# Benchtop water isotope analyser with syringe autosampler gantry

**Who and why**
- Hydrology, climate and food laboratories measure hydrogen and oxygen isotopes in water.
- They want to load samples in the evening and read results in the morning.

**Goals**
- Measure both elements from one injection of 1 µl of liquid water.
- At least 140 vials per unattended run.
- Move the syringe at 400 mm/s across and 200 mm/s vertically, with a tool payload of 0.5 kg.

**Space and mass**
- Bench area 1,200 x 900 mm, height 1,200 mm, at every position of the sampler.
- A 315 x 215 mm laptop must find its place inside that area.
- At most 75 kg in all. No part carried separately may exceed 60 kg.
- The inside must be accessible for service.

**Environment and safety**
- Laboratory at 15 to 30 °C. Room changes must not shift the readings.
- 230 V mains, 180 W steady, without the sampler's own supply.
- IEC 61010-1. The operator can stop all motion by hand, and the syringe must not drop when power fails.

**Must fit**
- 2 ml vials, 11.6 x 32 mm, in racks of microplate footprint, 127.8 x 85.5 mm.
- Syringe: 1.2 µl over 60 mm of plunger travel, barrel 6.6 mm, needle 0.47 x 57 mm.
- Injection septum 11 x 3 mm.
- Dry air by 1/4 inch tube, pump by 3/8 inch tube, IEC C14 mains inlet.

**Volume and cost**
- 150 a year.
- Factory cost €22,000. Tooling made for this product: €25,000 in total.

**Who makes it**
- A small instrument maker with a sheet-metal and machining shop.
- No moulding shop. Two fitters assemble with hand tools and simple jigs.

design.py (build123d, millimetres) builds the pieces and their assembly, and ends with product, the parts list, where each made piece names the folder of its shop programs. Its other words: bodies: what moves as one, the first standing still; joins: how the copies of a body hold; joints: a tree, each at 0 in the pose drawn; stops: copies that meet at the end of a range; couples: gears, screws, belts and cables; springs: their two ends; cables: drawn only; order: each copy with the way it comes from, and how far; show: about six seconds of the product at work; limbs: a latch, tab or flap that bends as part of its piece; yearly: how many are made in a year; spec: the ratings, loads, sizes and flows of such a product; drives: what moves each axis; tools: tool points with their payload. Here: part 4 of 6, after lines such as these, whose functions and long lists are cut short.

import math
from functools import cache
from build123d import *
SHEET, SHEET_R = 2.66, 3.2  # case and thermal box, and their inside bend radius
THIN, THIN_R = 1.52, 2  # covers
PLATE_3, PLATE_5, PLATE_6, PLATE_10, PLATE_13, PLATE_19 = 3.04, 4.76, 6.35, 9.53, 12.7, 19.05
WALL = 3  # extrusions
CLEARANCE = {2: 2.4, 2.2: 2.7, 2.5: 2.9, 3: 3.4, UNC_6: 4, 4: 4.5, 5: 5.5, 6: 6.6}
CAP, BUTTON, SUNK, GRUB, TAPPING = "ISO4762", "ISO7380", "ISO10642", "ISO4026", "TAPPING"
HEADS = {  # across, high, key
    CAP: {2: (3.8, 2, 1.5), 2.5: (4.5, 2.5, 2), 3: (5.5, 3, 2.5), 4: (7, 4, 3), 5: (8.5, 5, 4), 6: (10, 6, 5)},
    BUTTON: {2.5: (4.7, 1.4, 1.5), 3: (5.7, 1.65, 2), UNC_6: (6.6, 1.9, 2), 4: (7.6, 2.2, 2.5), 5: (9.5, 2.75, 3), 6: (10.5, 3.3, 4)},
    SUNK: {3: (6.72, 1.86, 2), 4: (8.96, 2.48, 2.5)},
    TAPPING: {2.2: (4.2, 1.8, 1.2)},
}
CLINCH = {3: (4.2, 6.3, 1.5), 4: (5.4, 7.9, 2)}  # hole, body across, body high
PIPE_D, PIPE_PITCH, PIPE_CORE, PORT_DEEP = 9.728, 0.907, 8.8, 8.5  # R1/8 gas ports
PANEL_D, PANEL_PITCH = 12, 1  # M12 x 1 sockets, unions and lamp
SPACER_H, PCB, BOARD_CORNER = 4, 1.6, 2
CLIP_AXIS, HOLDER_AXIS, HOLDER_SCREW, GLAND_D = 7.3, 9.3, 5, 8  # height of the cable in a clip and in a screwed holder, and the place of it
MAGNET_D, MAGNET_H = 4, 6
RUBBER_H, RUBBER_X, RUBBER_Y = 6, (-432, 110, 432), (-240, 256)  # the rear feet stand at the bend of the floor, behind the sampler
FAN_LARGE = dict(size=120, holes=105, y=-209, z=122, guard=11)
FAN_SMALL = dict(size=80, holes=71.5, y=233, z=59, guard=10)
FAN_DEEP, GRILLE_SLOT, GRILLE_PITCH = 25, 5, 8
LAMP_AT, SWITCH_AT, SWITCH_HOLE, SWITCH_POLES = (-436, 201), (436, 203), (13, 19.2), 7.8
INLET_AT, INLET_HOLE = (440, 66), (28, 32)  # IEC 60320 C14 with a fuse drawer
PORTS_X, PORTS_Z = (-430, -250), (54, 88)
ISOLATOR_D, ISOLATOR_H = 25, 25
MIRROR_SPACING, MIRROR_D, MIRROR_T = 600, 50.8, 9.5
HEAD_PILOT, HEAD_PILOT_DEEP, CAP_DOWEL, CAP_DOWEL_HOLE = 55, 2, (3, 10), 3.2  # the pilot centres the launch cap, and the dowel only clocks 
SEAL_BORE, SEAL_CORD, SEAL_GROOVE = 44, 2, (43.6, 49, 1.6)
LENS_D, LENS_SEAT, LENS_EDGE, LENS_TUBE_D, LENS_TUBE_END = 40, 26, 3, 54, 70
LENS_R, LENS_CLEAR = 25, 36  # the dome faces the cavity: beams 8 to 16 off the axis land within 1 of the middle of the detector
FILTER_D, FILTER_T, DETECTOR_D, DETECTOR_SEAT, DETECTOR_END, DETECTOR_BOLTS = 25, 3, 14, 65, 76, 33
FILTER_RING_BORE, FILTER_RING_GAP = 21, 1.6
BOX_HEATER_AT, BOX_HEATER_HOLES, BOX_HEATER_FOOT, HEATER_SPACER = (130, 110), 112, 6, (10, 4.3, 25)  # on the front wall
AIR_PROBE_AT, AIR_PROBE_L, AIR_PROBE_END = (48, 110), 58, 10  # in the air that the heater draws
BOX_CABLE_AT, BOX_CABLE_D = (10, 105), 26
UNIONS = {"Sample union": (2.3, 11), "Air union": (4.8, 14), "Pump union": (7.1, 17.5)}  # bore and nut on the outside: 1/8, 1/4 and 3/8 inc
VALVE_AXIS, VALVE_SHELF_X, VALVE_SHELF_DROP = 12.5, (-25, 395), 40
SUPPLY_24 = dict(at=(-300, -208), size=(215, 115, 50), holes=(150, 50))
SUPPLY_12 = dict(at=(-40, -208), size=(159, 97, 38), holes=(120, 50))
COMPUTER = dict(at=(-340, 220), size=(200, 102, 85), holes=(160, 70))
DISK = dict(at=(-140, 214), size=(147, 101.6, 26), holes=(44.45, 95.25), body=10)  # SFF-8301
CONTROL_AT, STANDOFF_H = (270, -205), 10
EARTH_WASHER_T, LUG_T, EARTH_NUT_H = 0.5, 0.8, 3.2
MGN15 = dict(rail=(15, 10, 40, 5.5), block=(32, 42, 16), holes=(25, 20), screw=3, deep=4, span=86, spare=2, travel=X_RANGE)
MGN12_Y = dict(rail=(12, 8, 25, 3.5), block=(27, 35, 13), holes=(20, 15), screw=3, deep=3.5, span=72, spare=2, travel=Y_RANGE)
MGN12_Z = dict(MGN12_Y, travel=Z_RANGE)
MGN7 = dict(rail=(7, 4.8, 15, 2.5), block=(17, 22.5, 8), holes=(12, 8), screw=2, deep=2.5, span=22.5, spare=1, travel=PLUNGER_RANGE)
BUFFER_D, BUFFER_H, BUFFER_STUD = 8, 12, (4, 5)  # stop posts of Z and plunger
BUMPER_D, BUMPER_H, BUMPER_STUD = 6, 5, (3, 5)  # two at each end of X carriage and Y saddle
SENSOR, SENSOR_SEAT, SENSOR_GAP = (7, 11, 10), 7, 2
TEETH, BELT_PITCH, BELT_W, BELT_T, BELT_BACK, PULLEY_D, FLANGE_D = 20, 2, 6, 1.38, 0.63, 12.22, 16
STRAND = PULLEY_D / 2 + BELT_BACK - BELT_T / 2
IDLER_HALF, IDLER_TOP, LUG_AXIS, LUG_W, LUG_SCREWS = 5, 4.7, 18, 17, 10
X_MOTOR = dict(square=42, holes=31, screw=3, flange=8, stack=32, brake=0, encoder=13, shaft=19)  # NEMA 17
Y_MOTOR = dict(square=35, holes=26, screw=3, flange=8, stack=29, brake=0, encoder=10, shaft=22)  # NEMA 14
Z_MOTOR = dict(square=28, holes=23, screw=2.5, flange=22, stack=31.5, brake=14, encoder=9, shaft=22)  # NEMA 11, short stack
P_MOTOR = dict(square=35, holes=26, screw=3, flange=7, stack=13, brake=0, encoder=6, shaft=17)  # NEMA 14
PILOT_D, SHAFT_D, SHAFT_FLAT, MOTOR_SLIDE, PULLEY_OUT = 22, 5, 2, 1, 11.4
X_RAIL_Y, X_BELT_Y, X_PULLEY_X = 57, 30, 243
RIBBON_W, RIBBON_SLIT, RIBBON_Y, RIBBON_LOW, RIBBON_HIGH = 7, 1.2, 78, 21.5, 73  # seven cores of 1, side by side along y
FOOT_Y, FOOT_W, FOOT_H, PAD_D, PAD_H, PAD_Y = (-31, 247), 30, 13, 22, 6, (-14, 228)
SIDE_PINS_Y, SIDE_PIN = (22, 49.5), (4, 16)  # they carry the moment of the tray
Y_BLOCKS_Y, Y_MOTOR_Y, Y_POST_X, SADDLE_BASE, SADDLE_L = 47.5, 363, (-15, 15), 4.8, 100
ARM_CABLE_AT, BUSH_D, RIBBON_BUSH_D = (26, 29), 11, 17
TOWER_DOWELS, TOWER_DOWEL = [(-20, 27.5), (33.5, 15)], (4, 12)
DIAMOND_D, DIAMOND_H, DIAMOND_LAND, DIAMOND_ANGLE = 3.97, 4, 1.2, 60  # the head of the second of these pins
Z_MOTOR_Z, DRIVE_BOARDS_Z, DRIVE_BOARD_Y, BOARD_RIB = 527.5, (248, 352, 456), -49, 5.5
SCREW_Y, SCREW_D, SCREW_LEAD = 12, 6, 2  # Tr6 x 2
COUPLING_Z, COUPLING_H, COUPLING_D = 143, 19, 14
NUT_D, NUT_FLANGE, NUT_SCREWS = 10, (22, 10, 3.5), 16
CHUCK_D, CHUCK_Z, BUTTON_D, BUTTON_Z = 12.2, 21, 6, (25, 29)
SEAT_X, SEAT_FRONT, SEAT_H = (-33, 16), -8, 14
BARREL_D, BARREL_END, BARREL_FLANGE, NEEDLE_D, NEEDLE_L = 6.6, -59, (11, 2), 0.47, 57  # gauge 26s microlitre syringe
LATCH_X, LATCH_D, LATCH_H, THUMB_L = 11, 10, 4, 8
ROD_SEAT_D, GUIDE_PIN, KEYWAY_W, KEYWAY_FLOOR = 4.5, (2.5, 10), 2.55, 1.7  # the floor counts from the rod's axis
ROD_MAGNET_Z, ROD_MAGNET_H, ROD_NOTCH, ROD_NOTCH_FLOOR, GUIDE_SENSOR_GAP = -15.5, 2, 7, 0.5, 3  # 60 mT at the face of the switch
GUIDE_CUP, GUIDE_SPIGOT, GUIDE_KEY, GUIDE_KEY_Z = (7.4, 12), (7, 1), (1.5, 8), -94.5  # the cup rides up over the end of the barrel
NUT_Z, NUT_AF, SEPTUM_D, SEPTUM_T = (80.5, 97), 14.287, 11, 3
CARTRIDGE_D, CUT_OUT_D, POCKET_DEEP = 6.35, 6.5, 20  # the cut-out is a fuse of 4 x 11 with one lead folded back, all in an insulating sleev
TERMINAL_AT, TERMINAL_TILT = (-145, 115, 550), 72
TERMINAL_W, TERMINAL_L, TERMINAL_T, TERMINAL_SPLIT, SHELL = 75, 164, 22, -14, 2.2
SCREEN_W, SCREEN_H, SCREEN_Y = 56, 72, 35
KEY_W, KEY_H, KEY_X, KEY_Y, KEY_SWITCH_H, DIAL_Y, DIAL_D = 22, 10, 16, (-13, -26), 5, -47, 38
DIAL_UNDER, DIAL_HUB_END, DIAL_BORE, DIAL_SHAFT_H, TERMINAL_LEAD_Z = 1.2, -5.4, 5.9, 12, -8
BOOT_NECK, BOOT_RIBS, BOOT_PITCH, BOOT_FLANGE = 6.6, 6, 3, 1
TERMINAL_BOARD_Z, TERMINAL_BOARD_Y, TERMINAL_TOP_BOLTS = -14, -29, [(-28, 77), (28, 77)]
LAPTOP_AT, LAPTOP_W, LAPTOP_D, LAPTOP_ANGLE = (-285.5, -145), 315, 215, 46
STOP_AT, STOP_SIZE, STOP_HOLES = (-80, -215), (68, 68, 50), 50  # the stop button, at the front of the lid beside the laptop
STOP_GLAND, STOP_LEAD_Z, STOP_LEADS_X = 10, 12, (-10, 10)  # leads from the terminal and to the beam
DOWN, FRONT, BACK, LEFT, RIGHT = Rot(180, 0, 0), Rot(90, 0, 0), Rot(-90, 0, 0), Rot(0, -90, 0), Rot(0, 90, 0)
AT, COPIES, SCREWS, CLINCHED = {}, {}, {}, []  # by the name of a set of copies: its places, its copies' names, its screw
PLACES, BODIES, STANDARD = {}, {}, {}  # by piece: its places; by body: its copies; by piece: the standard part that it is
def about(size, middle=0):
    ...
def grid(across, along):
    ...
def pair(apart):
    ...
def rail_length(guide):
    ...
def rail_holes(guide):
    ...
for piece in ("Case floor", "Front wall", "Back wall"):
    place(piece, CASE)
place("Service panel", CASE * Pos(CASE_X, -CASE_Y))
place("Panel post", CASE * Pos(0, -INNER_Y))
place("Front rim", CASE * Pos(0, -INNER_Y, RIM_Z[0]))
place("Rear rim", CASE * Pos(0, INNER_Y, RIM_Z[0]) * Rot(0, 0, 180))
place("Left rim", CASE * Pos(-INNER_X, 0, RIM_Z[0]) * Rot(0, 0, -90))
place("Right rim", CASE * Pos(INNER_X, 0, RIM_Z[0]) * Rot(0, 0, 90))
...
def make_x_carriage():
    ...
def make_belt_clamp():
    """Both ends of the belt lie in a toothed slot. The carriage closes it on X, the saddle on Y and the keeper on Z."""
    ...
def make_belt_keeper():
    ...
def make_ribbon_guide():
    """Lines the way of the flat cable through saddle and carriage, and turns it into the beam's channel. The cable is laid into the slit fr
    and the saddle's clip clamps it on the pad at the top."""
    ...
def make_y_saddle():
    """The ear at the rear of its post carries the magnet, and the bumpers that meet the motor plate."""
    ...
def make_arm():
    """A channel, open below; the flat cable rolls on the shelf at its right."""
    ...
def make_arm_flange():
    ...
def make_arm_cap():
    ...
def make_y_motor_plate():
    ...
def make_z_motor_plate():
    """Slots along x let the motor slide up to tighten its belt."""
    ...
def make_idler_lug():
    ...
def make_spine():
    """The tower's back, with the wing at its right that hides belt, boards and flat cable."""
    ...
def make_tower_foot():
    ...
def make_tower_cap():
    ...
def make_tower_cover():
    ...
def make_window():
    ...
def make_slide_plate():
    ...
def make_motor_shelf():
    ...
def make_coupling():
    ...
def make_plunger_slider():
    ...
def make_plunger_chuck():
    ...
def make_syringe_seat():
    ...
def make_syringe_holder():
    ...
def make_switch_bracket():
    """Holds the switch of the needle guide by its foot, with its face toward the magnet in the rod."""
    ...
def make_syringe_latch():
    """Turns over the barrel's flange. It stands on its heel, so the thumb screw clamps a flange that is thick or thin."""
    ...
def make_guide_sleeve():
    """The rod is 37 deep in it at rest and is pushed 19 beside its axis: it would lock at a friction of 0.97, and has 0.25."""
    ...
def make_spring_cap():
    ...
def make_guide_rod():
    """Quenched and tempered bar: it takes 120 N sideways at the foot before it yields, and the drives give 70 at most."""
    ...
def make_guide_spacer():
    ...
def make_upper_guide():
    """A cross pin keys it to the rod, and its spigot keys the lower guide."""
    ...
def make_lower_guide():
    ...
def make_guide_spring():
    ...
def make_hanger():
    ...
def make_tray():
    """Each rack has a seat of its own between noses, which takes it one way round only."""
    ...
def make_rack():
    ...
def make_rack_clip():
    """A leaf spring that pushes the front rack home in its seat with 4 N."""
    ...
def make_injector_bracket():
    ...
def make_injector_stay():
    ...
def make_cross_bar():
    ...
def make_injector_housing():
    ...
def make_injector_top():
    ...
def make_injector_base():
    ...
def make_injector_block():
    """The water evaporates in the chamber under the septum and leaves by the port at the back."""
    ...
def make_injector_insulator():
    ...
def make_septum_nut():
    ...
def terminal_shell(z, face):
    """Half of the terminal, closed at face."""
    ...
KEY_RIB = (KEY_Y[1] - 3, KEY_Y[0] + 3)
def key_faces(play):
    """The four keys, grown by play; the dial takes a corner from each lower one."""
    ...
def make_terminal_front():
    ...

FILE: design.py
def make_terminal_back():
    with BuildPart() as part:
        add(terminal_shell((-TERMINAL_T, TERMINAL_SPLIT), -TERMINAL_T))
        for seat in seats("Terminal back", "Terminal screw"):
            disc(7, (SHELL - TERMINAL_T, TERMINAL_SPLIT), (seat.position.X, seat.position.Y))
        for y in (DIAL_Y, sum(KEY_Y) / 2):
            disc(3, (SHELL - TERMINAL_T, TERMINAL_SPLIT), (0, y))
        clearance("Terminal back", "Terminal screw", counterbore=3)
    return part.part


def make_keypad():
    """Four keys on thin hinges along a rib that stands on the board; a nub under each lies on its switch."""
    with BuildPart() as part:
        block(about(3), KEY_RIB, (TERMINAL_BOARD_Z + PCB, -SHELL))
        extrude(key_faces(0).moved(Pos(0, 0, -SHELL - 1)), SHELL + 1.8)
        for y in KEY_Y:
            block(about(2 * KEY_X), about(3, y + 1), (-SHELL - 1, -SHELL))
            for x in (-KEY_X, KEY_X):
                disc(3, (TERMINAL_BOARD_Z + PCB + KEY_SWITCH_H + 0.35, -SHELL), (x, y))
    return part.part


DIAL_BORE_END = TERMINAL_BOARD_Z + PCB + DIAL_SHAFT_H + 1


def make_dial():
    """Its drilled hub is pressed onto the knurl of the shaft; it stands clear of the shell by more than the push switch travels."""
    top = DIAL_UNDER + 2.7
    with BuildPart() as part:
        turned([(0, DIAL_BORE_END + 0.3 * DIAL_BORE), (DIAL_BORE, DIAL_BORE_END), (DIAL_BORE, DIAL_HUB_END), (10, DIAL_HUB_END), (10, DIAL_UNDER), (DIAL_D, DIAL_UNDER),
                (DIAL_D, top, 1), (17.5, top), (17.5, top - 0.8), (15.5, top - 0.8), (15.5, top + 0.4, 0.4), (0, top + 0.4)])
        with Locations((0, -13.5, top + 3.5)):
            Sphere(4.8, mode=CUT)
    return part.part


CRADLE_Y, CRADLE_TAB_Y, CRADLE_BEND = (-TERMINAL_L / 2 - THIN, 72), (-40, 2), THIN + THIN_R
CRADLE_FRONT, CRADLE_HOOK, CRADLE_WELD_Y = TERMINAL_T + 0.4 + THIN, 7.5, 12


def make_cradle():
    """The terminal stands behind two hooked lips between two tabs, and lifts out."""
    half = TERMINAL_W / 2 + 0.4 + THIN
    with BuildPart() as part:
        block(about(2 * (half - CRADLE_BEND)), (CRADLE_Y[0] + CRADLE_BEND, CRADLE_Y[1]), (-THIN, 0))
        prism(Plane.XZ, strip([(-half, 15), (-half, -THIN), (half, -THIN), (half, 15)], THIN, THIN_R), (-CRADLE_TAB_Y[1], -CRADLE_TAB_Y[0]))
        for x in ((-31, -9), (9, 31)):
            prism(Plane.YZ, strip([(CRADLE_Y[0] + CRADLE_HOOK, CRADLE_FRONT), (CRADLE_Y[0], CRADLE_FRONT), (CRADLE_Y[0], -THIN), (CRADLE_Y[0] + 10, -THIN)], THIN, THIN_R), x)
    return part.part


def make_terminal_arm():
    behind = TERMINAL_ARM.inverse() * TERMINAL * Pos(0, 0, -TERMINAL_T - THIN)
    slope, middle = Vector(0, math.cos(math.radians(TERMINAL_TILT)), math.sin(math.radians(TERMINAL_TILT))), behind.position
    knee, top = middle + slope * ((-PLATE_3 - middle.Z) / slope.Z), middle + slope * CRADLE_WELD_Y
    front = knee.Y + (SHEET_R + PLATE_3) / math.tan(math.radians(TERMINAL_TILT / 2))
    with BuildPart() as part:
        prism(Plane.XY, [(middle.X - 30, front), (15, front, 3), (15, 54, 3), (middle.X + 30, 54, 20), (middle.X - 30, 14, 10)], (-PLATE_3, 0))
        prism(Plane.YZ, strip([(top.Y, top.Z), (knee.Y, knee.Z), (front + 1, knee.Z)], PLATE_3), about(60, middle.X))
        clearance("Terminal arm", "Terminal arm screw")
    return part.part


# ================================================================ bought parts
def make_screw(standard, d, length):
    tip = 0.12 * d
    with BuildPart() as part:
        if standard == GRUB:
            turned([(0, -length), (d, -length, tip), (d, 0), (0, 0)])
            hexagon(d / 2, (-d / 2, 0), CUT)
        else:
            head, high, key = HEADS[standard][d]
            crown = {CAP: [(d, 0), (head, 0), (head, high, high / 10), (0, high)], SUNK: [(d, -high), (head, 0), (0, 0)]}.get(
                standard, [(d, 0), (head, 0), (head, 0.2 * high), (0.8 * head, 0.62 * high), (0.45 * head, high), (0, high)])
            turned([(0, -length), (d, -length, tip), *crown])
            top = 0 if standard == SUNK else high
            hexagon(key, (top - 0.55 * high, top), CUT)
    return part.part


def make_nut(d, flats, high):
    with BuildPart() as part:
        hexagon(flats, (0, high))
        disc(d, (0, high), mode=CUT)
    return part.part


def make_sleeve(d, hole, high):
    with BuildPart() as part:
        disc(d, (0, high))
        disc(hole, (0, high), mode=CUT)
    return part.part


def make_clinch_nut(d):
    shank, across, high = CLINCH[d]
    with BuildPart() as part:
        turned([(d, -0.9), (shank, -0.9), (shank, 0), (across, 0), (across, high), (d, high)])
    return part.part


def make_pin(d, length):
    with BuildPart() as part:
        turned([(0, 0), (d, 0, 0.3), (d, length, 0.3), (0, length)])
    return part.part


def make_diamond_pin():
    """Pressed in with its two lands across the line to the round dowel: it clocks the tower, and leaves the distance of the holes free."""
    (d, length), slope = TOWER_DOWEL, math.tan(math.radians(DIAMOND_ANGLE / 2))
    shank, waist = length - DIAMOND_H, (DIAMOND_LAND + slope * math.sqrt(DIAMOND_D ** 2 - DIAMOND_LAND ** 2)) / 2
    with BuildPart() as part:
        turned([(0, shank), (DIAMOND_D, shank), (DIAMOND_D, length, 0.3), (0, length)])
        prism(Plane.XY, [(waist, 0), (0, waist / slope), (-waist, 0), (0, -waist / slope)], (shank, length), Mode.INTERSECT)
        turned([(0, 0), (d, 0, 0.3), (d, shank), (0, shank)])
    return part.part


def make_o_ring(inside):
    with BuildPart() as part:
        Torus((inside + SEAL_CORD) / 2, SEAL_CORD / 2)
    return part.part


def make_round(profile):
    with BuildPart() as part:
        turned(profile)
    return part.part


def grommet(hole, wall, way, rim):
    return [(way, 2), (way, -wall - 2), (rim, -wall - 2, 0.6), (rim, -wall), (hole, -wall), (hole, 0), (rim, 0), (rim, 2, 0.6)]


RUBBER_FOOT = [(4.5, 0), (30, 0), (27, RUBBER_H), (10, RUBBER_H), (10, 3), (4.5, 3)]
ISOLATOR = [(0, 8.5), (6, 8.5), (6, 0), (ISOLATOR_D, 0), (ISOLATOR_D, 3), (ISOLATOR_D - 4, ISOLATOR_H / 2), (ISOLATOR_D, ISOLATOR_H - 3), (ISOLATOR_D, ISOLATOR_H),
            (6, ISOLATOR_H), (6, ISOLATOR_H - 8.5), (0, ISOLATOR_H - 8.5)]

BUFFER = [(0, -BUFFER_STUD[1]), (BUFFER_STUD[0], -BUFFER_STUD[1]), (BUFFER_STUD[0], 0), (BUFFER_D, 0), (BUFFER_D, BUFFER_H, 0.5), (0, BUFFER_H)]
BUMPER = [(0, -BUMPER_STUD[1]), (BUMPER_STUD[0], -BUMPER_STUD[1]), (BUMPER_STUD[0], 0), (BUMPER_D, 0), (BUMPER_D, BUMPER_H, 0.5), (0, BUMPER_H)]
HOLE_PLUG = grommet(RIBBON_BUSH_D, WALL, 0, RIBBON_BUSH_D + 1.5)
LAMP = [(0, -24), (PANEL_D, -24), (PANEL_D, 0), (14.5, 0), (14.5, 3.5, 0.8), (11.6, 3.5), (11.6, 1), (0, 1)]
LAMP_LENS = [(0, 1), (11.6, 1), (11.6, 4.2), (8, 5.2), (0, 5.6)]
STOP_BUTTON = [(0, STOP_SIZE[2] - 10), (28, STOP_SIZE[2] - 10), (28, STOP_SIZE[2] + 10), (40, STOP_SIZE[2] + 10), (40, STOP_SIZE[2] + 22, 3), (0, STOP_SIZE[2] + 22)]
JACK = [(0, -13), (6.5, -13), (6.5, -8), (8, -8), (8, 0), (10, 0), (10, 2), (5.7, 2), (5.7, -7), (2, -7), (2, 0.5), (0, 0.5)]
PLUG = [(0, 4), (8, 4), (8, 12), (PANEL_D, 12), (PANEL_D, 5), (15, 5, 0.5), (15, 20), (12, 21), (12, 33), (7, 40), (0, 40)]
THUMB_SCREW = [(0, -THUMB_L), (3, -THUMB_L, 0.3), (3, 0), (10, 0, 0.3), (10, 2.5, 0.3), (0, 2.5)]
IDLER_HUB = [(4.1, -IDLER_HALF), (8, -IDLER_HALF), (8, -4.2), (5, -4.2), (5, 4), (7, 4), (7, IDLER_TOP), (4.1, IDLER_TOP)]
IDLER = [(5.05, -3.9), (8.6, -3.9), (8.6, -4.3), (FLANGE_D, -4.3), (FLANGE_D, -3.4), (PULLEY_D, -3.4), (PULLEY_D, 3.4), (FLANGE_D, 3.4), (FLANGE_D, 4.3), (8.6, 4.3), (8.6, 3.7), (5.05, 3.7)]
MIRROR = [(0, 0.2), (SEAL_BORE - 2, 0), (MIRROR_D, 0, 0.3), (MIRROR_D, MIRROR_T, 0.3), (0, MIRROR_T)]
DETECTOR = [(0, -9), (DETECTOR_D, -9, 0.5), (DETECTOR_D, 0), (15.3, 0), (15.3, 1), (7, 1), (7, SPACER_H), (0, SPACER_H)]
VIAL = [(0, 0), (11.6, 0, 0.8), (11.6, 23), (8.6, 26), (8.6, 32), (6, 32), (6, 25), (9.6, 22), (9.6, 1), (0, 1)]
VIAL_CAP = [(8.6, 26.5), (11.6, 26.5), (11.6, 33.5, 0.5), (5.5, 33.5), (5.5, 32.8), (1, 32.8), (1, 32), (8.6, 32)]
BARREL = [(0.5, BARREL_END), (BARREL_D, BARREL_END, 0.8), (BARREL_D, SEAT_H), (BARREL_FLANGE[0], SEAT_H), (BARREL_FLANGE[0], SEAT_H + BARREL_FLANGE[1]), (0.9, SEAT_H + BARREL_FLANGE[1]),
          (0.9, BARREL_END + 3), (0.5, BARREL_END + 3)]
NEEDLE = [(0.13, BARREL_END - NEEDLE_L), (0.3, BARREL_END - NEEDLE_L), (NEEDLE_D, BARREL_END - NEEDLE_L + 1), (NEEDLE_D, BARREL_END + 3), (0.13, BARREL_END + 3)]
PLUNGER = [(0, BARREL_END + 3.5), (0.85, BARREL_END + 3.5), (0.85, BUTTON_Z[0]), (BUTTON_D, BUTTON_Z[0], 0.2), (BUTTON_D, BUTTON_Z[1], 0.2), (0, BUTTON_Z[1])]
SEPTUM = [(0.2, 0), (SEPTUM_D, 0), (SEPTUM_D, SEPTUM_T), (0.2, SEPTUM_T)]
BEARING_INNER, BEARING_OUTER = rectangle((3, 5.2), (0, 4)), rectangle((5.3, 10), (0, 4))


def make_beam_lamp():
    """Its flat top ends just under the beam's face, which the tower passes."""
    with BuildPart() as part:
        turned([(0, 0), (3.8, 0), (3.8, 1), (3, 1), (3, 3.8), (0, 3.8)])
        for x in (-1.27, 1.27):
            block(about(0.5, x), about(0.5), (-4, 0))
    return part.part


def make_fan_guard(fan, rings, spokes):
    size, high, clear = fan["size"], fan["guard"], fan["size"] / 2 - 4
    with BuildPart() as part:
        block(about(size), about(size), (0, high), 3)
        disc(2 * clear, (0, high), mode=CUT)
        with BuildSketch(Plane.XY.offset(high - 2.5)):
            Circle(size / 10)
            for k in range(1, rings + 1):
                r = size / 10 + k * (clear - size / 10) / (rings + 1)
                add(Circle(r + 1.3, mode=Mode.PRIVATE) - Circle(r - 1.3, mode=Mode.PRIVATE))
            with PolarLocations(0, spokes):
                SlotArc(Edge.make_three_point_arc((size / 12, 0), (clear * 0.6, clear * 0.12), (clear * 0.8, clear * 0.62)), 3)
        extrude(amount=2.5)
        with Locations(*[Pos(0, 0, high) * p for p in grid(fan["holes"], fan["holes"])]):
            CounterBoreHole(CLEARANCE[4] / 2, 4, high - 3)
    return part.part


def make_fan(fan):
    size = fan["size"]
    with BuildPart() as part:
        block(about(size), about(size), (-FAN_DEEP, 0), 5)
        disc(size - 5, (-FAN_DEEP, 0), mode=CUT)
        disc(0.36 * size, (-FAN_DEEP, -2))
        with Locations((0, 0, -FAN_DEEP)):
            for angle in (45, 135):
                Box(size, 4, 3, rotation=(0, 0, angle), align=STANDING)
        with Locations((0, 0, -12)):
            with PolarLocations(0.31 * size, 7):
                Box(0.29 * size, 0.19 * size, 1.5, rotation=(35, 0, 0))
        with Locations(*grid(fan["holes"], fan["holes"])):
            Cylinder(2, 9, align=HANGING, mode=CUT)
    return part.part


def make_mains_switch():
    wide, high = SWITCH_HOLE
    with BuildPart() as part:
        block(about(15), about(21), (0, 2), 1)
        prism(Plane.YZ, [(-8, 2), (8, 2), (8, 5), (0, 3.2), (-8, 2.6)], about(10))
        block(about(wide - 0.3), about(high - 0.3), (-14, 0))
        for way in (-1, 1):
            prism(Plane.YZ, [(way * (high / 2 - 1), -SHEET), (way * (high / 2 + 0.4), -SHEET), (way * (high / 2 - 1), -10)], about(6))
            for x in about(SWITCH_POLES):
                block(about(4.8, x), about(0.8, way * 4), (-20, -14))
    return part.part


def make_mains_inlet():
    with BuildPart() as part:
        block(about(50), about(36), (0, 3), 5)
        block(about(INLET_HOLE[0] - 0.6), about(INLET_HOLE[1] - 0.6), (-50, 0), 2)
        prism(Plane.XY, [(-12, -3), (12, -3), (12, 8), (7, 13), (-7, 13), (-12, 8)], (-14, 3), CUT)
        block(about(24), (-14, -5), (3, 4), 1)  # fuse drawer
        for x, y in ((-7, 3), (7, 3), (0, 7)):
            block(about(2, x), about(4, y), (-14, -1))
        clearance("Mains inlet", "Inlet screw")
    return part.part


def make_socket():
    with BuildPart() as part:
        turned([(0, -12), (PANEL_D, -12), (PANEL_D, 12), (8.1, 12), (8.1, 4), (0, 4)])
        hexagon(15, (0, 3.5))
    return part.part


def make_gas_union(way, nut):
    with BuildPart() as part:
        disc(PANEL_D, (-22, 0))
        disc(10, (0, 10))
        hexagon(16, (0, 4))
        hexagon(nut, (8, 20))
        disc(4.8, (-22, 4), mode=CUT)
        disc(way, (4, 20), mode=CUT)
    return part.part


def make_injector_gland():
    with BuildPart() as part:
        turned([(0, -5), (GLAND_D, -5), (GLAND_D, 0), (10, 0), (10, 15, 2), (0, 15)])
        for z in ((0, 3), (6, 12)):
            hexagon(11, z)
        disc(4, (-5, 15), mode=CUT)
    return part.part


def make_cable_clip():
    with BuildPart() as part:
        block(about(6), about(12), (0, 2), 1)
        with Locations(Pos(0, 0, CLIP_AXIS) * RIGHT):
            Cylinder(5.5, 3)
            Cylinder(4.3, 3, mode=CUT)
    return part.part


def make_cable_holder():
    with BuildPart() as part:
        block((-3, HOLDER_SCREW + 4), about(12), (0, 4), 1)
        with Locations(Pos(0, 0, HOLDER_AXIS) * RIGHT):
            Cylinder(5.5, 3)
            Cylinder(4.3, 3, mode=CUT)
        disc(3, (0, 4), (HOLDER_SCREW, 0), CUT)
    return part.part


def make_cable_tie():
    with BuildPart() as part:
        disc(6, (0, 2.5))
        block((2, 6), about(4), (0, 4))
        disc(4, (0, 4), mode=CUT)
    return part.part


def make_lead_boot():
    """A ribbed, tapering sleeve, pushed through the wall of the terminal from inside."""
    with BuildPart() as part:
        disc(BOOT_NECK + 1.8, (-SHELL - BOOT_FLANGE, -SHELL))
        disc(BOOT_NECK, (-SHELL, 0))
        disc(5.2, (0, BOOT_RIBS * BOOT_PITCH))
        for k in range(BOOT_RIBS):
            disc(BOOT_NECK + 0.8 - 0.25 * k, (k * BOOT_PITCH, k * BOOT_PITCH + 2))
        disc(4, (-SHELL - BOOT_FLANGE, BOOT_RIBS * BOOT_PITCH), mode=CUT)
    return part.part


def gas_stub(body):
    """An R1/8 stub under a hexagon, and a body (diameter, length) on it."""
    disc(PIPE_D, (-7, 1))
    hexagon(12, (1, 7))
    disc(body[0], (7, body[1]))


def make_tube_fitting():
    with BuildPart() as part:
        gas_stub((10, 12))
        hexagon(14, (10, 22))
        disc(4.8, (-7, 22), mode=CUT)
    return part.part


def make_injector_filter():
    """Its long neck brings the hexagon out of the housing."""
    with BuildPart() as part:
        disc(PIPE_D, (-7, 8))
        hexagon(12, (8, 15))
        disc(11, (15, 19))
        hexagon(11, (19, 26))
        disc(2.2, (-7, 26), mode=CUT)
    return part.part


def make_gauge(d, length):
    with BuildPart() as part:
        gas_stub((d, length))
        disc(0.6 * d, (length, length + 6))
    return part.part


def tap_holes(piece, name, depth):
    """The tapped holes of a bought unit that those screws go into, so far past their tips."""
    bore(piece, name, SCREWS[name][1], (-SCREWS[name][2] - depth, 0))


def make_valve():
    with BuildPart() as part:
        block(about(26), about(24), (0, 25), 1)
        disc(24, (25, 58))
        block(about(10), about(8), (58, 64))
        with Locations(Pos(0, 0, VALVE_AXIS) * RIGHT):
            Cylinder(7, 50)
            Cylinder(2.4, 50, mode=CUT)
        tap_holes("Valve", "Valve screw", 1.5)
    return part.part


def make_supply(name, unit):
    length, width, high = unit["size"]
    with BuildPart() as part:
        block(about(length), about(width), (0, high), 1)
        block((length / 2 - 16, length / 2), about(width), (22, high), mode=CUT)
        with Locations((length / 2 - 8, 0, 22)):
            with GridLocations(1, 9.5, 1, 8):
                Box(13, 1.5, 7, align=STANDING)
        with Locations((-10, 0, high)):
            with GridLocations(10, 1, int(length / 14), 1):
                Box(4, width - 24, 2, align=HANGING, mode=CUT)
        tap_holes(name, f"{name} screw", 1.5)
    return part.part


def make_computer():
    """Its sockets, from the left: VGA, two RS-232, the inlet unit's, Ethernet and USB."""
    length, width, high = COMPUTER["size"]
    level = sum(PORTS_Z) / 2 - SHEET
    with BuildPart() as part:
        block(about(length), about(width), (0, high), 3)
        with Locations((0, 0, high)):
            with GridLocations(1, 8, 1, 11):
                Box(length, 4, 8, align=HANGING, mode=CUT)
        for x in (-72, -40, -8, 24):
            prism(Plane.XZ, [(x - 7.5, level - 4, 1.5), (x + 7.5, level - 4, 1.5), (x + 9, level + 4, 1.5), (x - 9, level + 4, 1.5)], (-width / 2 - 3, -width / 2))
        for x, z, size in ((52, 0, (12, 11)), (74, -4, (13, 5)), (74, 4, (13, 5))):
            prism(Plane.XZ, rectangle(about(size[0], x), about(size[1], level + z)), (-width / 2, 10 - width / 2), CUT)
        tap_holes("Computer", "Computer screw", 1.5)
    return part.part


def make_disk():
    with BuildPart() as part:
        block(about(DISK["size"][0], DISK["body"]), about(DISK["size"][1]), (0, DISK["size"][2] - 1), 3)
        disc(92, (0, DISK["size"][2]), (DISK["body"] + 22, 0))
        tap_holes("Disk", "Disk screw", 1)
    return part.part


def make_earth_lug():
    with BuildPart() as part:
        slot((0, 0), (0, 10), 8, (0, LUG_T), Mode.ADD)
        block(about(4), (8, 15), (0, 4))
        disc(4.3, (0, LUG_T), mode=CUT)
    return part.part


def make_lens():
    crown = LENS_EDGE + LENS_R - math.sqrt(LENS_R ** 2 - (LENS_CLEAR / 2) ** 2)
    with BuildPart() as part:
        with BuildSketch(Plane.XZ):
            with BuildLine():
                Polyline((0, crown), (0, 0), (LENS_D / 2, 0), (LENS_D / 2, LENS_EDGE), (LENS_CLEAR / 2, LENS_EDGE))
                RadiusArc((LENS_CLEAR / 2, LENS_EDGE), (0, crown), -LENS_R)
            make_face()
        revolve(axis=Axis.Z)
    return part.part


def make_collimator():
    """A fibre collimator in a tilt mount with two adjusters."""
    with BuildPart() as part:
        block(about(24), about(24), (0, 5), 2)
        slot((-16, 0), (16, 0), 7, (0, 5), Mode.ADD)
        block(about(24), about(24), (7, 14), 2)
        for at in ((-8, 8), (8, -8)):
            disc(3, (5, 18), at)
            disc(7, (18, 24), at)
        disc(3, (5, 7), (-8, -8))
        disc(9, (7, 20))
        disc(4, (20, 26))
        disc(5, (0, 12), mode=CUT)
        clearance("Collimator", "Collimator screw")
    return part.part


def make_laser():
    with BuildPart() as part:
        block(about(30), about(12.7), (0, 1.5), 1)
        block(about(20.8), about(12.7), (0, 8), 0.5)
        with Locations((0, 0, 5)):
            with GridLocations(2.54, 1, 7, 1):
                Box(0.6, 24, 0.4)
            with Locations(Pos(-10, 0) * LEFT):
                Cylinder(2, 16, align=STANDING)
        clearance("Laser", "Laser screw")
    return part.part


def make_box_heater():
    with BuildPart() as part:
        block(about(BOX_HEATER_HOLES + 12), about(40), (0, BOX_HEATER_FOOT), 3)
        block(about(96), about(56), (0, 56), 3)
        with Locations((0, 0, 30)):
            with GridLocations(1, 6, 1, 8):
                Box(96, 3, 42, mode=CUT)
        tap_holes("Box heater", "Box heater screw", 0)
    return part.part


def make_air_probe():
    with BuildPart() as part:
        turned([(0, -AIR_PROBE_L), (4, -AIR_PROBE_L, 0.5), (4, -8), (GLAND_D, -8, 0.5), (GLAND_D, AIR_PROBE_END, 1), (0, AIR_PROBE_END)])
        hexagon(12, (0, 5))
    return part.part


def make_rail(guide):
    wide, high, _, under = guide["rail"]
    with BuildPart() as part:
        block(about(rail_length(guide)), about(wide), (0, high))
        with Locations(*[Pos(0, way * wide / 2, 0.7 * high) * RIGHT for way in (-1, 1)]):
            Cylinder(high / 10, rail_length(guide), mode=CUT)
        with Locations(*[Pos(0, 0, high) * p for p in rail_holes(guide)]):
            CounterBoreHole(CLEARANCE[guide["screw"]] / 2, HEADS[CAP][guide["screw"]][0] / 2 + 0.2, high - under)
    return part.part


def make_block(guide):
    wide, long, high = guide["block"]
    with BuildPart() as part:
        block(about(long), about(wide), (high / 4, high), 1)
        block(about(long), about(guide["rail"][0] + 0.06), (0, guide["rail"][1] + 0.03), mode=CUT)
        with Locations(*[Pos(0, 0, high) * p for p in grid(*guide["holes"][::-1])]):
            Cylinder(guide["screw"] / 2, guide["deep"], align=HANGING, mode=CUT)
    return part.part


def make_home_switch():
    with BuildPart() as part:
        block(about(SENSOR[0]), about(SENSOR[1]), (0, SENSOR[2]), 0.5)
        with Locations((0, 0, SENSOR[2])):
            CounterBoreHole(CLEARANCE[2.5] / 2, 2.5, SENSOR[2] - SENSOR_SEAT)
    return part.part


def motor_body(motor, z, corner):
    half = motor["square"] / 2
    prism(Plane.XY, [(sx * u, sy * v) for sx, sy in ((1, 1), (-1, 1), (-1, -1), (1, -1)) for u, v in ((half, half - corner), (half - corner, half))[::sx * sy]], z)


def motor_end(motor):
    return -motor["flange"] - motor["stack"] - motor["brake"]


def make_motor_flange(motor):
    with BuildPart() as part:
        motor_body(motor, (-motor["flange"], 0), 1.5)
        disc(PILOT_D, (0, 2))
        disc(SHAFT_D + 0.05, (-motor["flange"], 2), mode=CUT)
        with Locations(*grid(motor["holes"], motor["holes"])):
            Cylinder(motor["screw"] / 2, 6, align=HANGING, mode=CUT)
    return part.part


def make_motor(motor):
    z = (-motor["flange"] - motor["stack"], -motor["flange"])
    with BuildPart() as part:
        motor_body(motor, z, 4)
        disc(0.55 * motor["square"] + 0.5, (z[0] + 4, z[1]), mode=CUT)
        disc(SHAFT_D + 0.05, z, mode=CUT)
    return part.part


def make_motor_shaft(motor):
    """Shaft and rotor."""
    # On Z the rotor runs 6.6 times as fast as the shaft, through the gearhead
    back = -motor["flange"] - motor["stack"]
    with BuildPart() as part:
        turned([(0, back), (SHAFT_D, back), (SHAFT_D, back + 4.05), (0.55 * motor["square"], back + 4.05), (0.55 * motor["square"], -motor["flange"] - 0.05),
                (SHAFT_D, -motor["flange"] - 0.05), (SHAFT_D, motor["shaft"], 0.4), (0, motor["shaft"])])
        block((SHAFT_FLAT, SHAFT_D), about(SHAFT_D), (3, motor["shaft"]), mode=CUT)
    return part.part


def make_encoder(motor):
    with BuildPart() as part:
        disc(min(30, motor["square"] - 2), (motor_end(motor) - motor["encoder"], motor_end(motor)))
        block((0, motor["square"] / 2), about(12), (motor_end(motor) - 6, motor_end(motor)))
    return part.part


def make_brake(motor):
    with BuildPart() as part:
        disc(motor["square"], (motor_end(motor), motor_end(motor) + motor["brake"]))
    return part.part


def make_pulley():
    with BuildPart() as part:
        turned([(SHAFT_D, -5), (FLANGE_D, -5, 0.3), (FLANGE_D, -3.7), (PULLEY_D, -3.7), (PULLEY_D, 3.7), (FLANGE_D, 3.7), (FLANGE_D, 11, 0.3), (SHAFT_D, 11)])
        with PolarLocations(PULLEY_D / 2 - 0.2, TEETH):
            Cylinder(0.55, 7.4, mode=CUT)
        with Locations(Pos(0, 0, 7.3) * RIGHT):
            Cylinder(1.5, FLANGE_D, align=STANDING, mode=CUT)
    return part.part


def make_belt(centres):
    """The straight runs are as thick as the teeth; round the wheels only the back lies outside them."""
    with BuildPart() as part:
        with BuildSketch():
            SlotCenterToCenter(centres, PULLEY_D + 2 * BELT_BACK)
            Rectangle(centres, 2 * STRAND - BELT_T, mode=CUT)
            with Locations(*pair(centres)):
                Circle(PULLEY_D / 2, mode=CUT)
        extrude(amount=BELT_W / 2, both=True)
    return part.part


def make_lead_screw():
    top = COUPLING_Z + 9
    with BuildPart() as part:
        turned([(0, SEAT_H - 4.5), (2.98, SEAT_H - 4.5, 0.3), (2.98, SEAT_H), (4.6, SEAT_H), (4.6, SEAT_H + 2), (SCREW_D, SEAT_H + 3), (SCREW_D, COUPLING_Z), (SHAFT_D, COUPLING_Z), (SHAFT_D, top, 0.4), (0, top)])
        block((SHAFT_FLAT, SHAFT_D), about(SHAFT_D), (COUPLING_Z + 1, top), mode=CUT)
    return part.part


def make_lead_nut():
    with BuildPart() as part:
        block(about(NUT_FLANGE[0]), about(NUT_FLANGE[1] + 1), (0, NUT_FLANGE[2]), 3)
        disc(NUT_D, (-15, 0))
        disc(SCREW_D + 0.1, (-15, NUT_FLANGE[2]), mode=CUT)
        clearance("Lead nut", "Lead nut screw")
    return part.part


def make_ribbon_clip():
    with BuildPart() as part:
        block((-9, 11), about(8), (0, 3), 1)
        block((0, 11), about(8), (0, RIBBON_SLIT), mode=CUT)
        clearance("Ribbon clip", "Ribbon clip screw")
    return part.part


def make_display():
    with BuildPart() as part:
        block(about(SCREEN_W + 4), about(SCREEN_H + 4), (-3, 0))
        block(about(SCREEN_W), about(SCREEN_H), (0, SHELL - 0.3), 0.8)
        block(about(SCREEN_W - 5), about(SCREEN_H - 5), (1, SHELL), mode=CUT)
    return part.part


def make_display_glass():
    with BuildPart() as part:
        block(about(SCREEN_W - 5), about(SCREEN_H - 5), (1, SHELL - 0.3))
    return part.part


def make_dial_encoder():
    with BuildPart() as part:
        block(about(12), about(12), (0, 4.5))
        disc(7, (4.5, 6))
        disc(6.05, (1, 6), mode=CUT)
    return part.part


def make_dial_shaft():
    with BuildPart() as part:
        disc(6, (1.05, DIAL_SHAFT_H))
        with Locations((0, 0, DIAL_SHAFT_H)):
            with PolarLocations(3, 18):
                Box(0.5, 0.5, 5, rotation=(0, 0, 45), align=HANGING, mode=CUT)
    return part.part


def make_stop_box():
    """The terminal's lead comes in by one gland at its back, and goes on to the beam by the other."""
    wide, deep, high = STOP_SIZE
    with BuildPart() as part:
        block(about(wide), about(deep), (0, high), 4)
        disc(28, (high - 10, high), mode=CUT)  # holds the stem of the button
        with Locations(*[Pos(x, deep / 2, STOP_LEAD_Z) * BACK for x in STOP_LEADS_X]):
            Cylinder(6, STOP_GLAND, align=STANDING)
        tap_holes("Stop box", "Stop box screw", 1.5)
    return part.part


def make_laptop_base():
    """It lies on its keys; the underside with its feet looks up."""
    with BuildPart() as part:
        block(about(LAPTOP_W), (0, LAPTOP_D), (1, 11), 7)
        chamfer(part.edges().group_by(Axis.Z)[-1], 3)
        with Locations((0, LAPTOP_D / 2)):
            with GridLocations(LAPTOP_W - 50, LAPTOP_D - 50, 2, 2):
                Box(14, 6, 1, align=STANDING)
        with Locations((0, LAPTOP_D - 16, 11)):
            with GridLocations(LAPTOP_W - 70, 1, 2, 1):
                Box(15, 6, 1.5, align=STANDING)
        with Locations((15, 0, 5)):
            with GridLocations(6, 1, 12, 1):
                Box(4, 8, 3, mode=CUT)
        for y in (22, 42, 62):
            block((-LAPTOP_W / 2, 5 - LAPTOP_W / 2), about(12, y), (3, 6.5), mode=CUT)
        for x in (-119, 119):
            block(about(31, x), (0, 8), (0, 11), mode=CUT)
    return part.part


LAPTOP_SCREEN = (about(LAPTOP_W - 22), (32, LAPTOP_D - 14))


def make_laptop_lid():
    with BuildPart() as part:
        block(about(LAPTOP_W), (-2, LAPTOP_D + 3), (-3, 3), 6)
        block(*LAPTOP_SCREEN, (2, 3), mode=CUT)
        disc(3, (2.5, 3), (0, LAPTOP_D - 5), CUT)
        for x in (-119, 119):
            block(about(31, x), (-2, 6), (-3, 3), mode=CUT)
    return part.part


def make_laptop_screen():
    with BuildPart() as part:
        block(*LAPTOP_SCREEN, (2, 3))
    return part.part


def make_laptop_hinge():
    with BuildPart() as part:
        prism(Plane.YZ, rectangle((-1.5, 6.5), (2, 19.5), 3.5), about(31))
    return part.part

def copies(piece, shape):
    return [at * shape for at in PLACES[piece]]


if __name__ == "__main__":
    assembly = Compound(children=[
        *copies("Case floor", make_case_floor()),  # Case floor
        *copies("Front wall", make_front_wall()),  # Front wall
        *copies("Back wall", make_back_wall()),  # Back wall
        *copies("Service panel", make_service_panel()),  # Service panel
        *copies("Panel post", make_panel_post()),  # Panel post
        *copies("Front rim", make_front_rim()),  # Front rim
        *copies("Rear rim", make_rear_rim()),  # Rear rim
        *copies("Left rim", make_left_rim()),  # Left rim
        *copies("Right rim", make_right_rim()),  # Right rim
        *copies("Lid", make_lid()),  # Lid
        *copies("Lid corner", make_lid_corner()),  # Lid corner
        *copies("Lid stiffener", make_lid_stiffener()),  # Lid stiffener
        *copies("Hatch", make_hatch()),  # Hatch
        *copies("Hatch ledge", make_hatch_ledge()),  # Hatch ledge
        *copies("Clinch nut M3", make_clinch_nut(3)),  # Clinch nut M3
        *copies("Rubber foot", make_round(RUBBER_FOOT)),  # Rubber foot
        *copies("Clinch nut M4", make_clinch_nut(4)),  # Clinch nut M4
        *copies("Large fan guard", make_fan_guard(FAN_LARGE, 5, 4)),  # Large fan guard
        *copies("Large fan", make_fan(FAN_LARGE)),  # Large fan
        *copies("Small fan guard", make_fan_guard(FAN_SMALL, 0, 5)),  # Small fan guard
        *copies("Small fan", make_fan(FAN_SMALL)),  # Small fan
        *copies("Lamp", make_round(LAMP)),  # Lamp
        *copies("Lamp lens", make_round(LAMP_LENS)),  # Lamp lens
        *copies("Mains switch", make_mains_switch()),  # Mains switch
        *copies("Mains inlet", make_mains_inlet()),  # Mains inlet
        *copies("Socket", make_socket()),  # Socket
        *copies("Sample union", make_gas_union(*UNIONS["Sample union"])),  # Sample union
        *copies("Air union", make_gas_union(*UNIONS["Air union"])),  # Air union
        *copies("Pump union", make_gas_union(*UNIONS["Pump union"])),  # Pump union
        *copies("Panel nut", make_nut(PANEL_D, 18, 6)),  # Panel nut
        *copies("Main earth stud", make_pin(4, 15)),  # Main earth stud
        *copies("Earth stud", make_pin(4, 12)),  # Earth stud
        *copies("Earth washer", make_sleeve(8, 4.3, EARTH_WASHER_T)),  # Earth washer
        *copies("Earth lug", make_earth_lug()),  # Earth lug
        *copies("Earth nut", make_nut(4, 7, EARTH_NUT_H)),  # Earth nut
        *copies("Supply tray", make_supply_tray()),  # Supply tray
        *copies("Computer tray", make_computer_tray()),  # Computer tray
        *copies("24 V supply", make_supply("24 V supply", SUPPLY_24)),  # 24 V supply
        *copies("12 V supply", make_supply("12 V supply", SUPPLY_12)),  # 12 V supply
        *copies("Computer", make_computer()),  # Computer
        *copies("Disk", make_disk()),  # Disk
        *copies("Disk screw", make_screw(*SCREWS["Disk screw"])),  # Disk screw
        *copies("Control board", make_control_board()),  # Control board
        *copies("Control standoff", make_sleeve(CLINCH[3][0], 3, STANDOFF_H)),  # Control standoff
        *copies("Valve shelf", make_valve_shelf()),  # Valve shelf
        *copies("Valve", make_valve()),  # Valve
        *copies("Manifold", make_manifold()),  # Manifold
        *copies("Tube fitting", make_tube_fitting()),  # Tube fitting
        *copies("Thermal box", make_thermal_box()),  # Thermal box
        *copies("Box lid", make_box_lid()),  # Box lid
        *copies("Box spacer", make_box_spacer()),  # Box spacer
        *copies("Box stud", make_pin(6, 20)),  # Box stud
        *copies("Isolator", make_round(ISOLATOR)),  # Isolator
        *copies("Floor foam", make_floor_foam()),  # Floor foam
        *copies("Lid foam", make_lid_foam()),  # Lid foam
        *copies("Front foam", make_front_foam()),  # Front foam
        *copies("Rear foam", make_rear_foam()),  # Rear foam
        *copies("End foam", make_end_foam()),  # End foam
        *copies("Box grommet", make_round(grommet(BOX_CABLE_D + 6, SHEET, BOX_CABLE_D, BOX_CABLE_D + 10))),  # Box grommet
        *copies("Tube grommet", make_round(grommet(12, SHEET, 8, 14.5))),  # Tube grommet
        *copies("Optical plate", make_optical_plate()),  # Optical plate
        *copies("Cavity tube", make_cavity_tube()),  # Cavity tube
        *copies("Cavity head", make_cavity_head()),  # Cavity head
        *copies("Mirror", make_round(MIRROR)),  # Mirror
        *copies("O-ring", make_o_ring(SEAL_BORE)),  # O-ring
        *copies("Launch cap", make_launch_cap()),  # Launch cap
        *copies("Cap dowel", make_pin(*CAP_DOWEL)),  # Cap dowel
        *copies("Lens tube", make_lens_tube()),  # Lens tube
        *copies("Collimator", make_collimator()),  # Collimator
        *copies("Lens", make_lens()),  # Lens
        *copies("Lens spacer", make_lens_spacer()),  # Lens spacer
        *copies("Band filter", make_pin(FILTER_D, FILTER_T)),  # Band filter
        *copies("Filter ring", make_o_ring(FILTER_RING_BORE)),  # Filter ring
        *copies("Detector cap", make_detector_cap()),  # Detector cap
        *copies("Detector", make_round(DETECTOR)),  # Detector
        *copies("Preamplifier board", make_preamplifier_board()),  # Preamplifier board
        *copies("Board spacer", make_sleeve(6, 3.2, SPACER_H)),  # Board spacer
        *copies("Pressure sensor", make_gauge(22, 42)),  # Pressure sensor
        *copies("Gas probe", make_gauge(8, 20)),  # Gas probe
        *copies("Saddle", make_saddle()),  # Saddle
        *copies("Saddle cap", make_saddle_cap()),  # Saddle cap
        *copies("Laser sink", make_laser_sink()),  # Laser sink
        *copies("Laser", make_laser()),  # Laser
        *copies("Box heater", make_box_heater()),  # Box heater
        *copies("Heater spacer", make_sleeve(*HEATER_SPACER)),  # Heater spacer
        *copies("Air probe", make_air_probe()),  # Air probe
        *copies("Foot", make_foot()),  # Foot
        *copies("Foot pad", make_sleeve(PAD_D, 5.5, PAD_H)),  # Foot pad
        *copies("Foot washer", make_sleeve(10, 5.3, 1)),  # Foot washer
        *copies("Leg", make_leg()),  # Leg
        *copies("Leg clamp", make_leg_clamp()),  # Leg clamp
        *copies("Hanger clamp", make_hanger_clamp()),  # Hanger clamp
        *copies("Clamp jaw", make_clamp_jaw()),  # Clamp jaw
        *copies("Beam", make_beam()),  # Beam
        *copies("Left beam cap", make_left_beam_cap()),  # Left beam cap
        *copies("Right beam cap", make_right_beam_cap()),  # Right beam cap
        *copies("Beam cover", make_beam_cover()),  # Beam cover
        *copies("Rail cover", make_rail_cover()),  # Rail cover
        *copies("Beam lamp", make_beam_lamp()),  # Beam lamp
        *copies("Cable bush", make_round(grommet(BUSH_D, WALL, 8.5, BUSH_D + 2))),  # Cable bush
        *copies("Lead bush", make_round(grommet(BUSH_D, 6, 8.5, BUSH_D + 2))),  # Lead bush
        *copies("Cable clip", make_cable_clip()),  # Cable clip
        *copies("Cable holder", make_cable_holder()),  # Cable holder
        *copies("Ribbon bush", make_round(grommet(RIBBON_BUSH_D, WALL, 14, RIBBON_BUSH_D + 2))),  # Ribbon bush
        *copies("Hole plug", make_round(HOLE_PLUG)),  # Hole plug
        *copies("Plug", make_round(PLUG)),  # Plug
        *copies("Power jack", make_round(JACK)),  # Power jack
        *copies("Board tray", make_board_tray()),  # Board tray
        *copies("Sampler board", make_sampler_board()),  # Sampler board
        *copies("Drive board", make_drive_board()),  # Drive board
        *copies("Tray standoff", make_sleeve(CLINCH[3][0], 3, 6)),  # Tray standoff
        *copies("X rail", make_rail(MGN15)),  # X rail
        *copies("X block", make_block(MGN15)),  # X block
        *copies("Buffer", make_round(BUFFER)),  # Buffer
        *copies("Home switch", make_home_switch()),  # Home switch
        *copies("Magnet", make_pin(MAGNET_D, MAGNET_H)),  # Magnet
        *copies("Bumper", make_round(BUMPER)),  # Bumper
        *copies("X motor flange", make_motor_flange(X_MOTOR)),  # X motor flange
        *copies("X motor", make_motor(X_MOTOR)),  # X motor
        *copies("X encoder", make_encoder(X_MOTOR)),  # X encoder
        *copies("X motor shaft", make_motor_shaft(X_MOTOR)),  # X motor shaft
        *copies("Pulley", make_pulley()),  # Pulley
        *copies("Idler hub", make_round(IDLER_HUB)),  # Idler hub
        *copies("Idler", make_round(IDLER)),  # Idler
        *copies("X belt", make_belt(2 * X_PULLEY_X)),  # X belt
        *copies("Belt clamp", make_belt_clamp()),  # Belt clamp
        *copies("Belt keeper", make_belt_keeper()),  # Belt keeper
        *copies("Ribbon guide", make_ribbon_guide()),  # Ribbon guide
        *copies("X tensioner", make_x_tensioner()),  # X tensioner
        *copies("X carriage", make_x_carriage()),  # X carriage
        *copies("Y saddle", make_y_saddle()),  # Y saddle
        *copies("Arm", make_arm()),  # Arm
        *copies("Arm flange", make_arm_flange()),  # Arm flange
        *copies("Arm cap", make_arm_cap()),  # Arm cap
        *copies("Y rail", make_rail(MGN12_Y)),  # Y rail
        *copies("Y block", make_block(MGN12_Y)),  # Y block
        *copies("Y motor flange", make_motor_flange(Y_MOTOR)),  # Y motor flange
        *copies("Y motor", make_motor(Y_MOTOR)),  # Y motor
        *copies("Y encoder", make_encoder(Y_MOTOR)),  # Y encoder
        *copies("Y motor shaft", make_motor_shaft(Y_MOTOR)),  # Y motor shaft
        *copies("Y motor plate", make_y_motor_plate()),  # Y motor plate
        *copies("Y belt", make_belt(Y_MOTOR_Y - LUG_AXIS)),  # Y belt
        *copies("Clamp nut", make_nut(3, 5.5, 2.4)),  # Clamp nut
        *copies("Spine", make_spine()),  # Spine
        *copies("Dowel", make_pin(*TOWER_DOWEL)),  # Dowel
        *copies("Diamond pin", make_diamond_pin()),  # Diamond pin
        *copies("Tower foot", make_tower_foot()),  # Tower foot
        *copies("Tower cap", make_tower_cap()),  # Tower cap
        *copies("Window", make_window()),  # Window
        *copies("Tower cover", make_tower_cover()),  # Tower cover
        *copies("Z rail", make_rail(MGN12_Z)),  # Z rail
        *copies("Z block", make_block(MGN12_Z)),  # Z block
        *copies("Z motor flange", make_motor_flange(Z_MOTOR)),  # Z motor flange
        *copies("Z motor", make_motor(Z_MOTOR)),  # Z motor
        *copies("Z encoder", make_encoder(Z_MOTOR)),  # Z encoder
        *copies("Z brake", make_brake(Z_MOTOR)),  # Z brake
        *copies("Z motor shaft", make_motor_shaft(Z_MOTOR)),  # Z motor shaft
        *copies("Z motor plate", make_z_motor_plate()),  # Z motor plate
        *copies("Z belt", make_belt(Z_MOTOR_Z - LUG_AXIS)),  # Z belt
        *copies("Idler lug", make_idler_lug()),  # Idler lug
        *copies("Slide plate", make_slide_plate()),  # Slide plate
        *copies("Ribbon clip", make_ribbon_clip()),  # Ribbon clip
        *copies("Motor shelf", make_motor_shelf()),  # Motor shelf
        *copies("Plunger motor flange", make_motor_flange(P_MOTOR)),  # Plunger motor flange
        *copies("Plunger motor", make_motor(P_MOTOR)),  # Plunger motor
        *copies("Plunger encoder", make_encoder(P_MOTOR)),  # Plunger encoder
        *copies("Plunger motor shaft", make_motor_shaft(P_MOTOR)),  # Plunger motor shaft
        *copies("Coupling", make_coupling()),  # Coupling
        *copies("Lead screw", make_lead_screw()),  # Lead screw
        *copies("Bearing outer ring", make_round(BEARING_OUTER)),  # Bearing outer ring
        *copies("Bearing inner ring", make_round(BEARING_INNER)),  # Bearing inner ring
        *copies("Plunger rail", make_rail(MGN7)),  # Plunger rail
        *copies("Plunger block", make_block(MGN7)),  # Plunger block
        *copies("Plunger slider", make_plunger_slider()),  # Plunger slider
        *copies("Lead nut", make_lead_nut()),  # Lead nut
        *copies("Plunger chuck", make_plunger_chuck()),  # Plunger chuck
        *copies("Thumb screw", make_round(THUMB_SCREW)),  # Thumb screw
        *copies("Syringe seat", make_syringe_seat()),  # Syringe seat
        *copies("Syringe holder", make_syringe_holder()),  # Syringe holder
        *copies("Syringe barrel", make_round(BARREL)),  # Syringe barrel
        *copies("Syringe needle", make_round(NEEDLE)),  # Syringe needle
        *copies("Syringe plunger", make_round(PLUNGER)),  # Syringe plunger
        *copies("Syringe latch", make_syringe_latch()),  # Syringe latch
        *copies("Guide rod", make_guide_rod()),  # Guide rod
        *copies("Guide pin", make_pin(*GUIDE_PIN)),  # Guide pin
        *copies("Rod magnet", make_pin(MAGNET_D, ROD_MAGNET_H)),  # Rod magnet
        *copies("Switch bracket", make_switch_bracket()),  # Switch bracket
        *copies("Upper guide", make_upper_guide()),  # Upper guide
        *copies("Guide spacer", make_guide_spacer()),  # Guide spacer
        *copies("Lower guide", make_lower_guide()),  # Lower guide
        *copies("Guide nut", make_nut(4, 7, 3.2)),  # Guide nut
        *copies("Guide spring", make_guide_spring()),  # Guide spring
        *copies("Guide sleeve", make_guide_sleeve()),  # Guide sleeve
        *copies("Spring cap", make_spring_cap()),  # Spring cap
        *copies("Guide key", make_pin(*GUIDE_KEY)),  # Guide key
        *copies("Hanger", make_hanger()),  # Hanger
        *copies("Hanger pin", make_pin(*SIDE_PIN)),  # Hanger pin
        *copies("Tray", make_tray()),  # Tray
        *copies("Rack", make_rack()),  # Rack
        *copies("Rack clip", make_rack_clip()),  # Rack clip
        *copies("Vial", make_round(VIAL)),  # Vial
        *copies("Vial cap", make_round(VIAL_CAP)),  # Vial cap
        *copies("Injector bracket", make_injector_bracket()),  # Injector bracket
        *copies("Injector stay", make_injector_stay()),  # Injector stay
        *copies("Cross bar", make_cross_bar()),  # Cross bar
        *copies("Injector housing", make_injector_housing()),  # Injector housing
        *copies("Injector base", make_injector_base()),  # Injector base
        *copies("Injector top", make_injector_top()),  # Injector top
        *copies("Injector block", make_injector_block()),  # Injector block
        *copies("Injector insulator", make_injector_insulator()),  # Injector insulator
        *copies("Septum", make_round(SEPTUM)),  # Septum
        *copies("Septum nut", make_septum_nut()),  # Septum nut
        *copies("Injector heater", make_pin(CARTRIDGE_D, POCKET_DEEP)),  # Injector heater
        *copies("Injector cut-out", make_pin(CUT_OUT_D, POCKET_DEEP)),  # Injector cut-out
        *copies("Injector filter", make_injector_filter()),  # Injector filter
        *copies("Injector gland", make_injector_gland()),  # Injector gland
        *copies("Terminal front", make_terminal_front()),  # Terminal front
        *copies("Terminal back", make_terminal_back()),  # Terminal back
        *copies("Keypad", make_keypad()),  # Keypad
        *copies("Display", make_display()),  # Display
        *copies("Display glass", make_display_glass()),  # Display glass
        *copies("Terminal board", make_terminal_board()),  # Terminal board
        *copies("Dial encoder", make_dial_encoder()),  # Dial encoder
        *copies("Dial shaft", make_dial_shaft()),  # Dial shaft
        *copies("Dial", make_dial()),  # Dial
        *copies("Cable tie", make_cable_tie()),  # Cable tie
        *copies("Lead boot", make_lead_boot()),  # Lead boot
        *copies("Cradle", make_cradle()),  # Cradle
        *copies("Terminal arm", make_terminal_arm()),  # Terminal arm
        *copies("Laptop base", make_laptop_base()),  # Laptop base
        *copies("Laptop lid", make_laptop_lid()),  # Laptop lid
        *copies("Laptop screen", make_laptop_screen()),  # Laptop screen
        *copies("Laptop hinge", make_laptop_hinge()),  # Laptop hinge
        *copies("Stop box", make_stop_box()),  # Stop box
        *copies("Stop button", make_round(STOP_BUTTON)),  # Stop button
        *copies("Button screw M2.5x5", make_screw(BUTTON, 2.5, 5)),  # Button screw M2.5x5
        *copies("Button screw M3x5", make_screw(BUTTON, 3, 5)),  # Button screw M3x5
        *copies("Button screw M3x6", make_screw(BUTTON, 3, 6)),  # Button screw M3x6
        *copies("Button screw M3x10", make_screw(BUTTON, 3, 10)),  # Button screw M3x10
        *copies("Button screw M3x16", make_screw(BUTTON, 3, 16)),  # Button screw M3x16
        *copies("Button screw M3x8", make_screw(BUTTON, 3, 8)),  # Button screw M3x8
        *copies("Button screw M4x12", make_screw(BUTTON, 4, 12)),  # Button screw M4x12
        *copies("Button screw M4x12 black", make_screw(BUTTON, 4, 12)),  # Button screw M4x12 black
        *copies("Button screw M4x16", make_screw(BUTTON, 4, 16)),  # Button screw M4x16
        *copies("Button screw M4x8", make_screw(BUTTON, 4, 8)),  # Button screw M4x8
        *copies("Cap screw M2.5x10", make_screw(CAP, 2.5, 10)),  # Cap screw M2.5x10
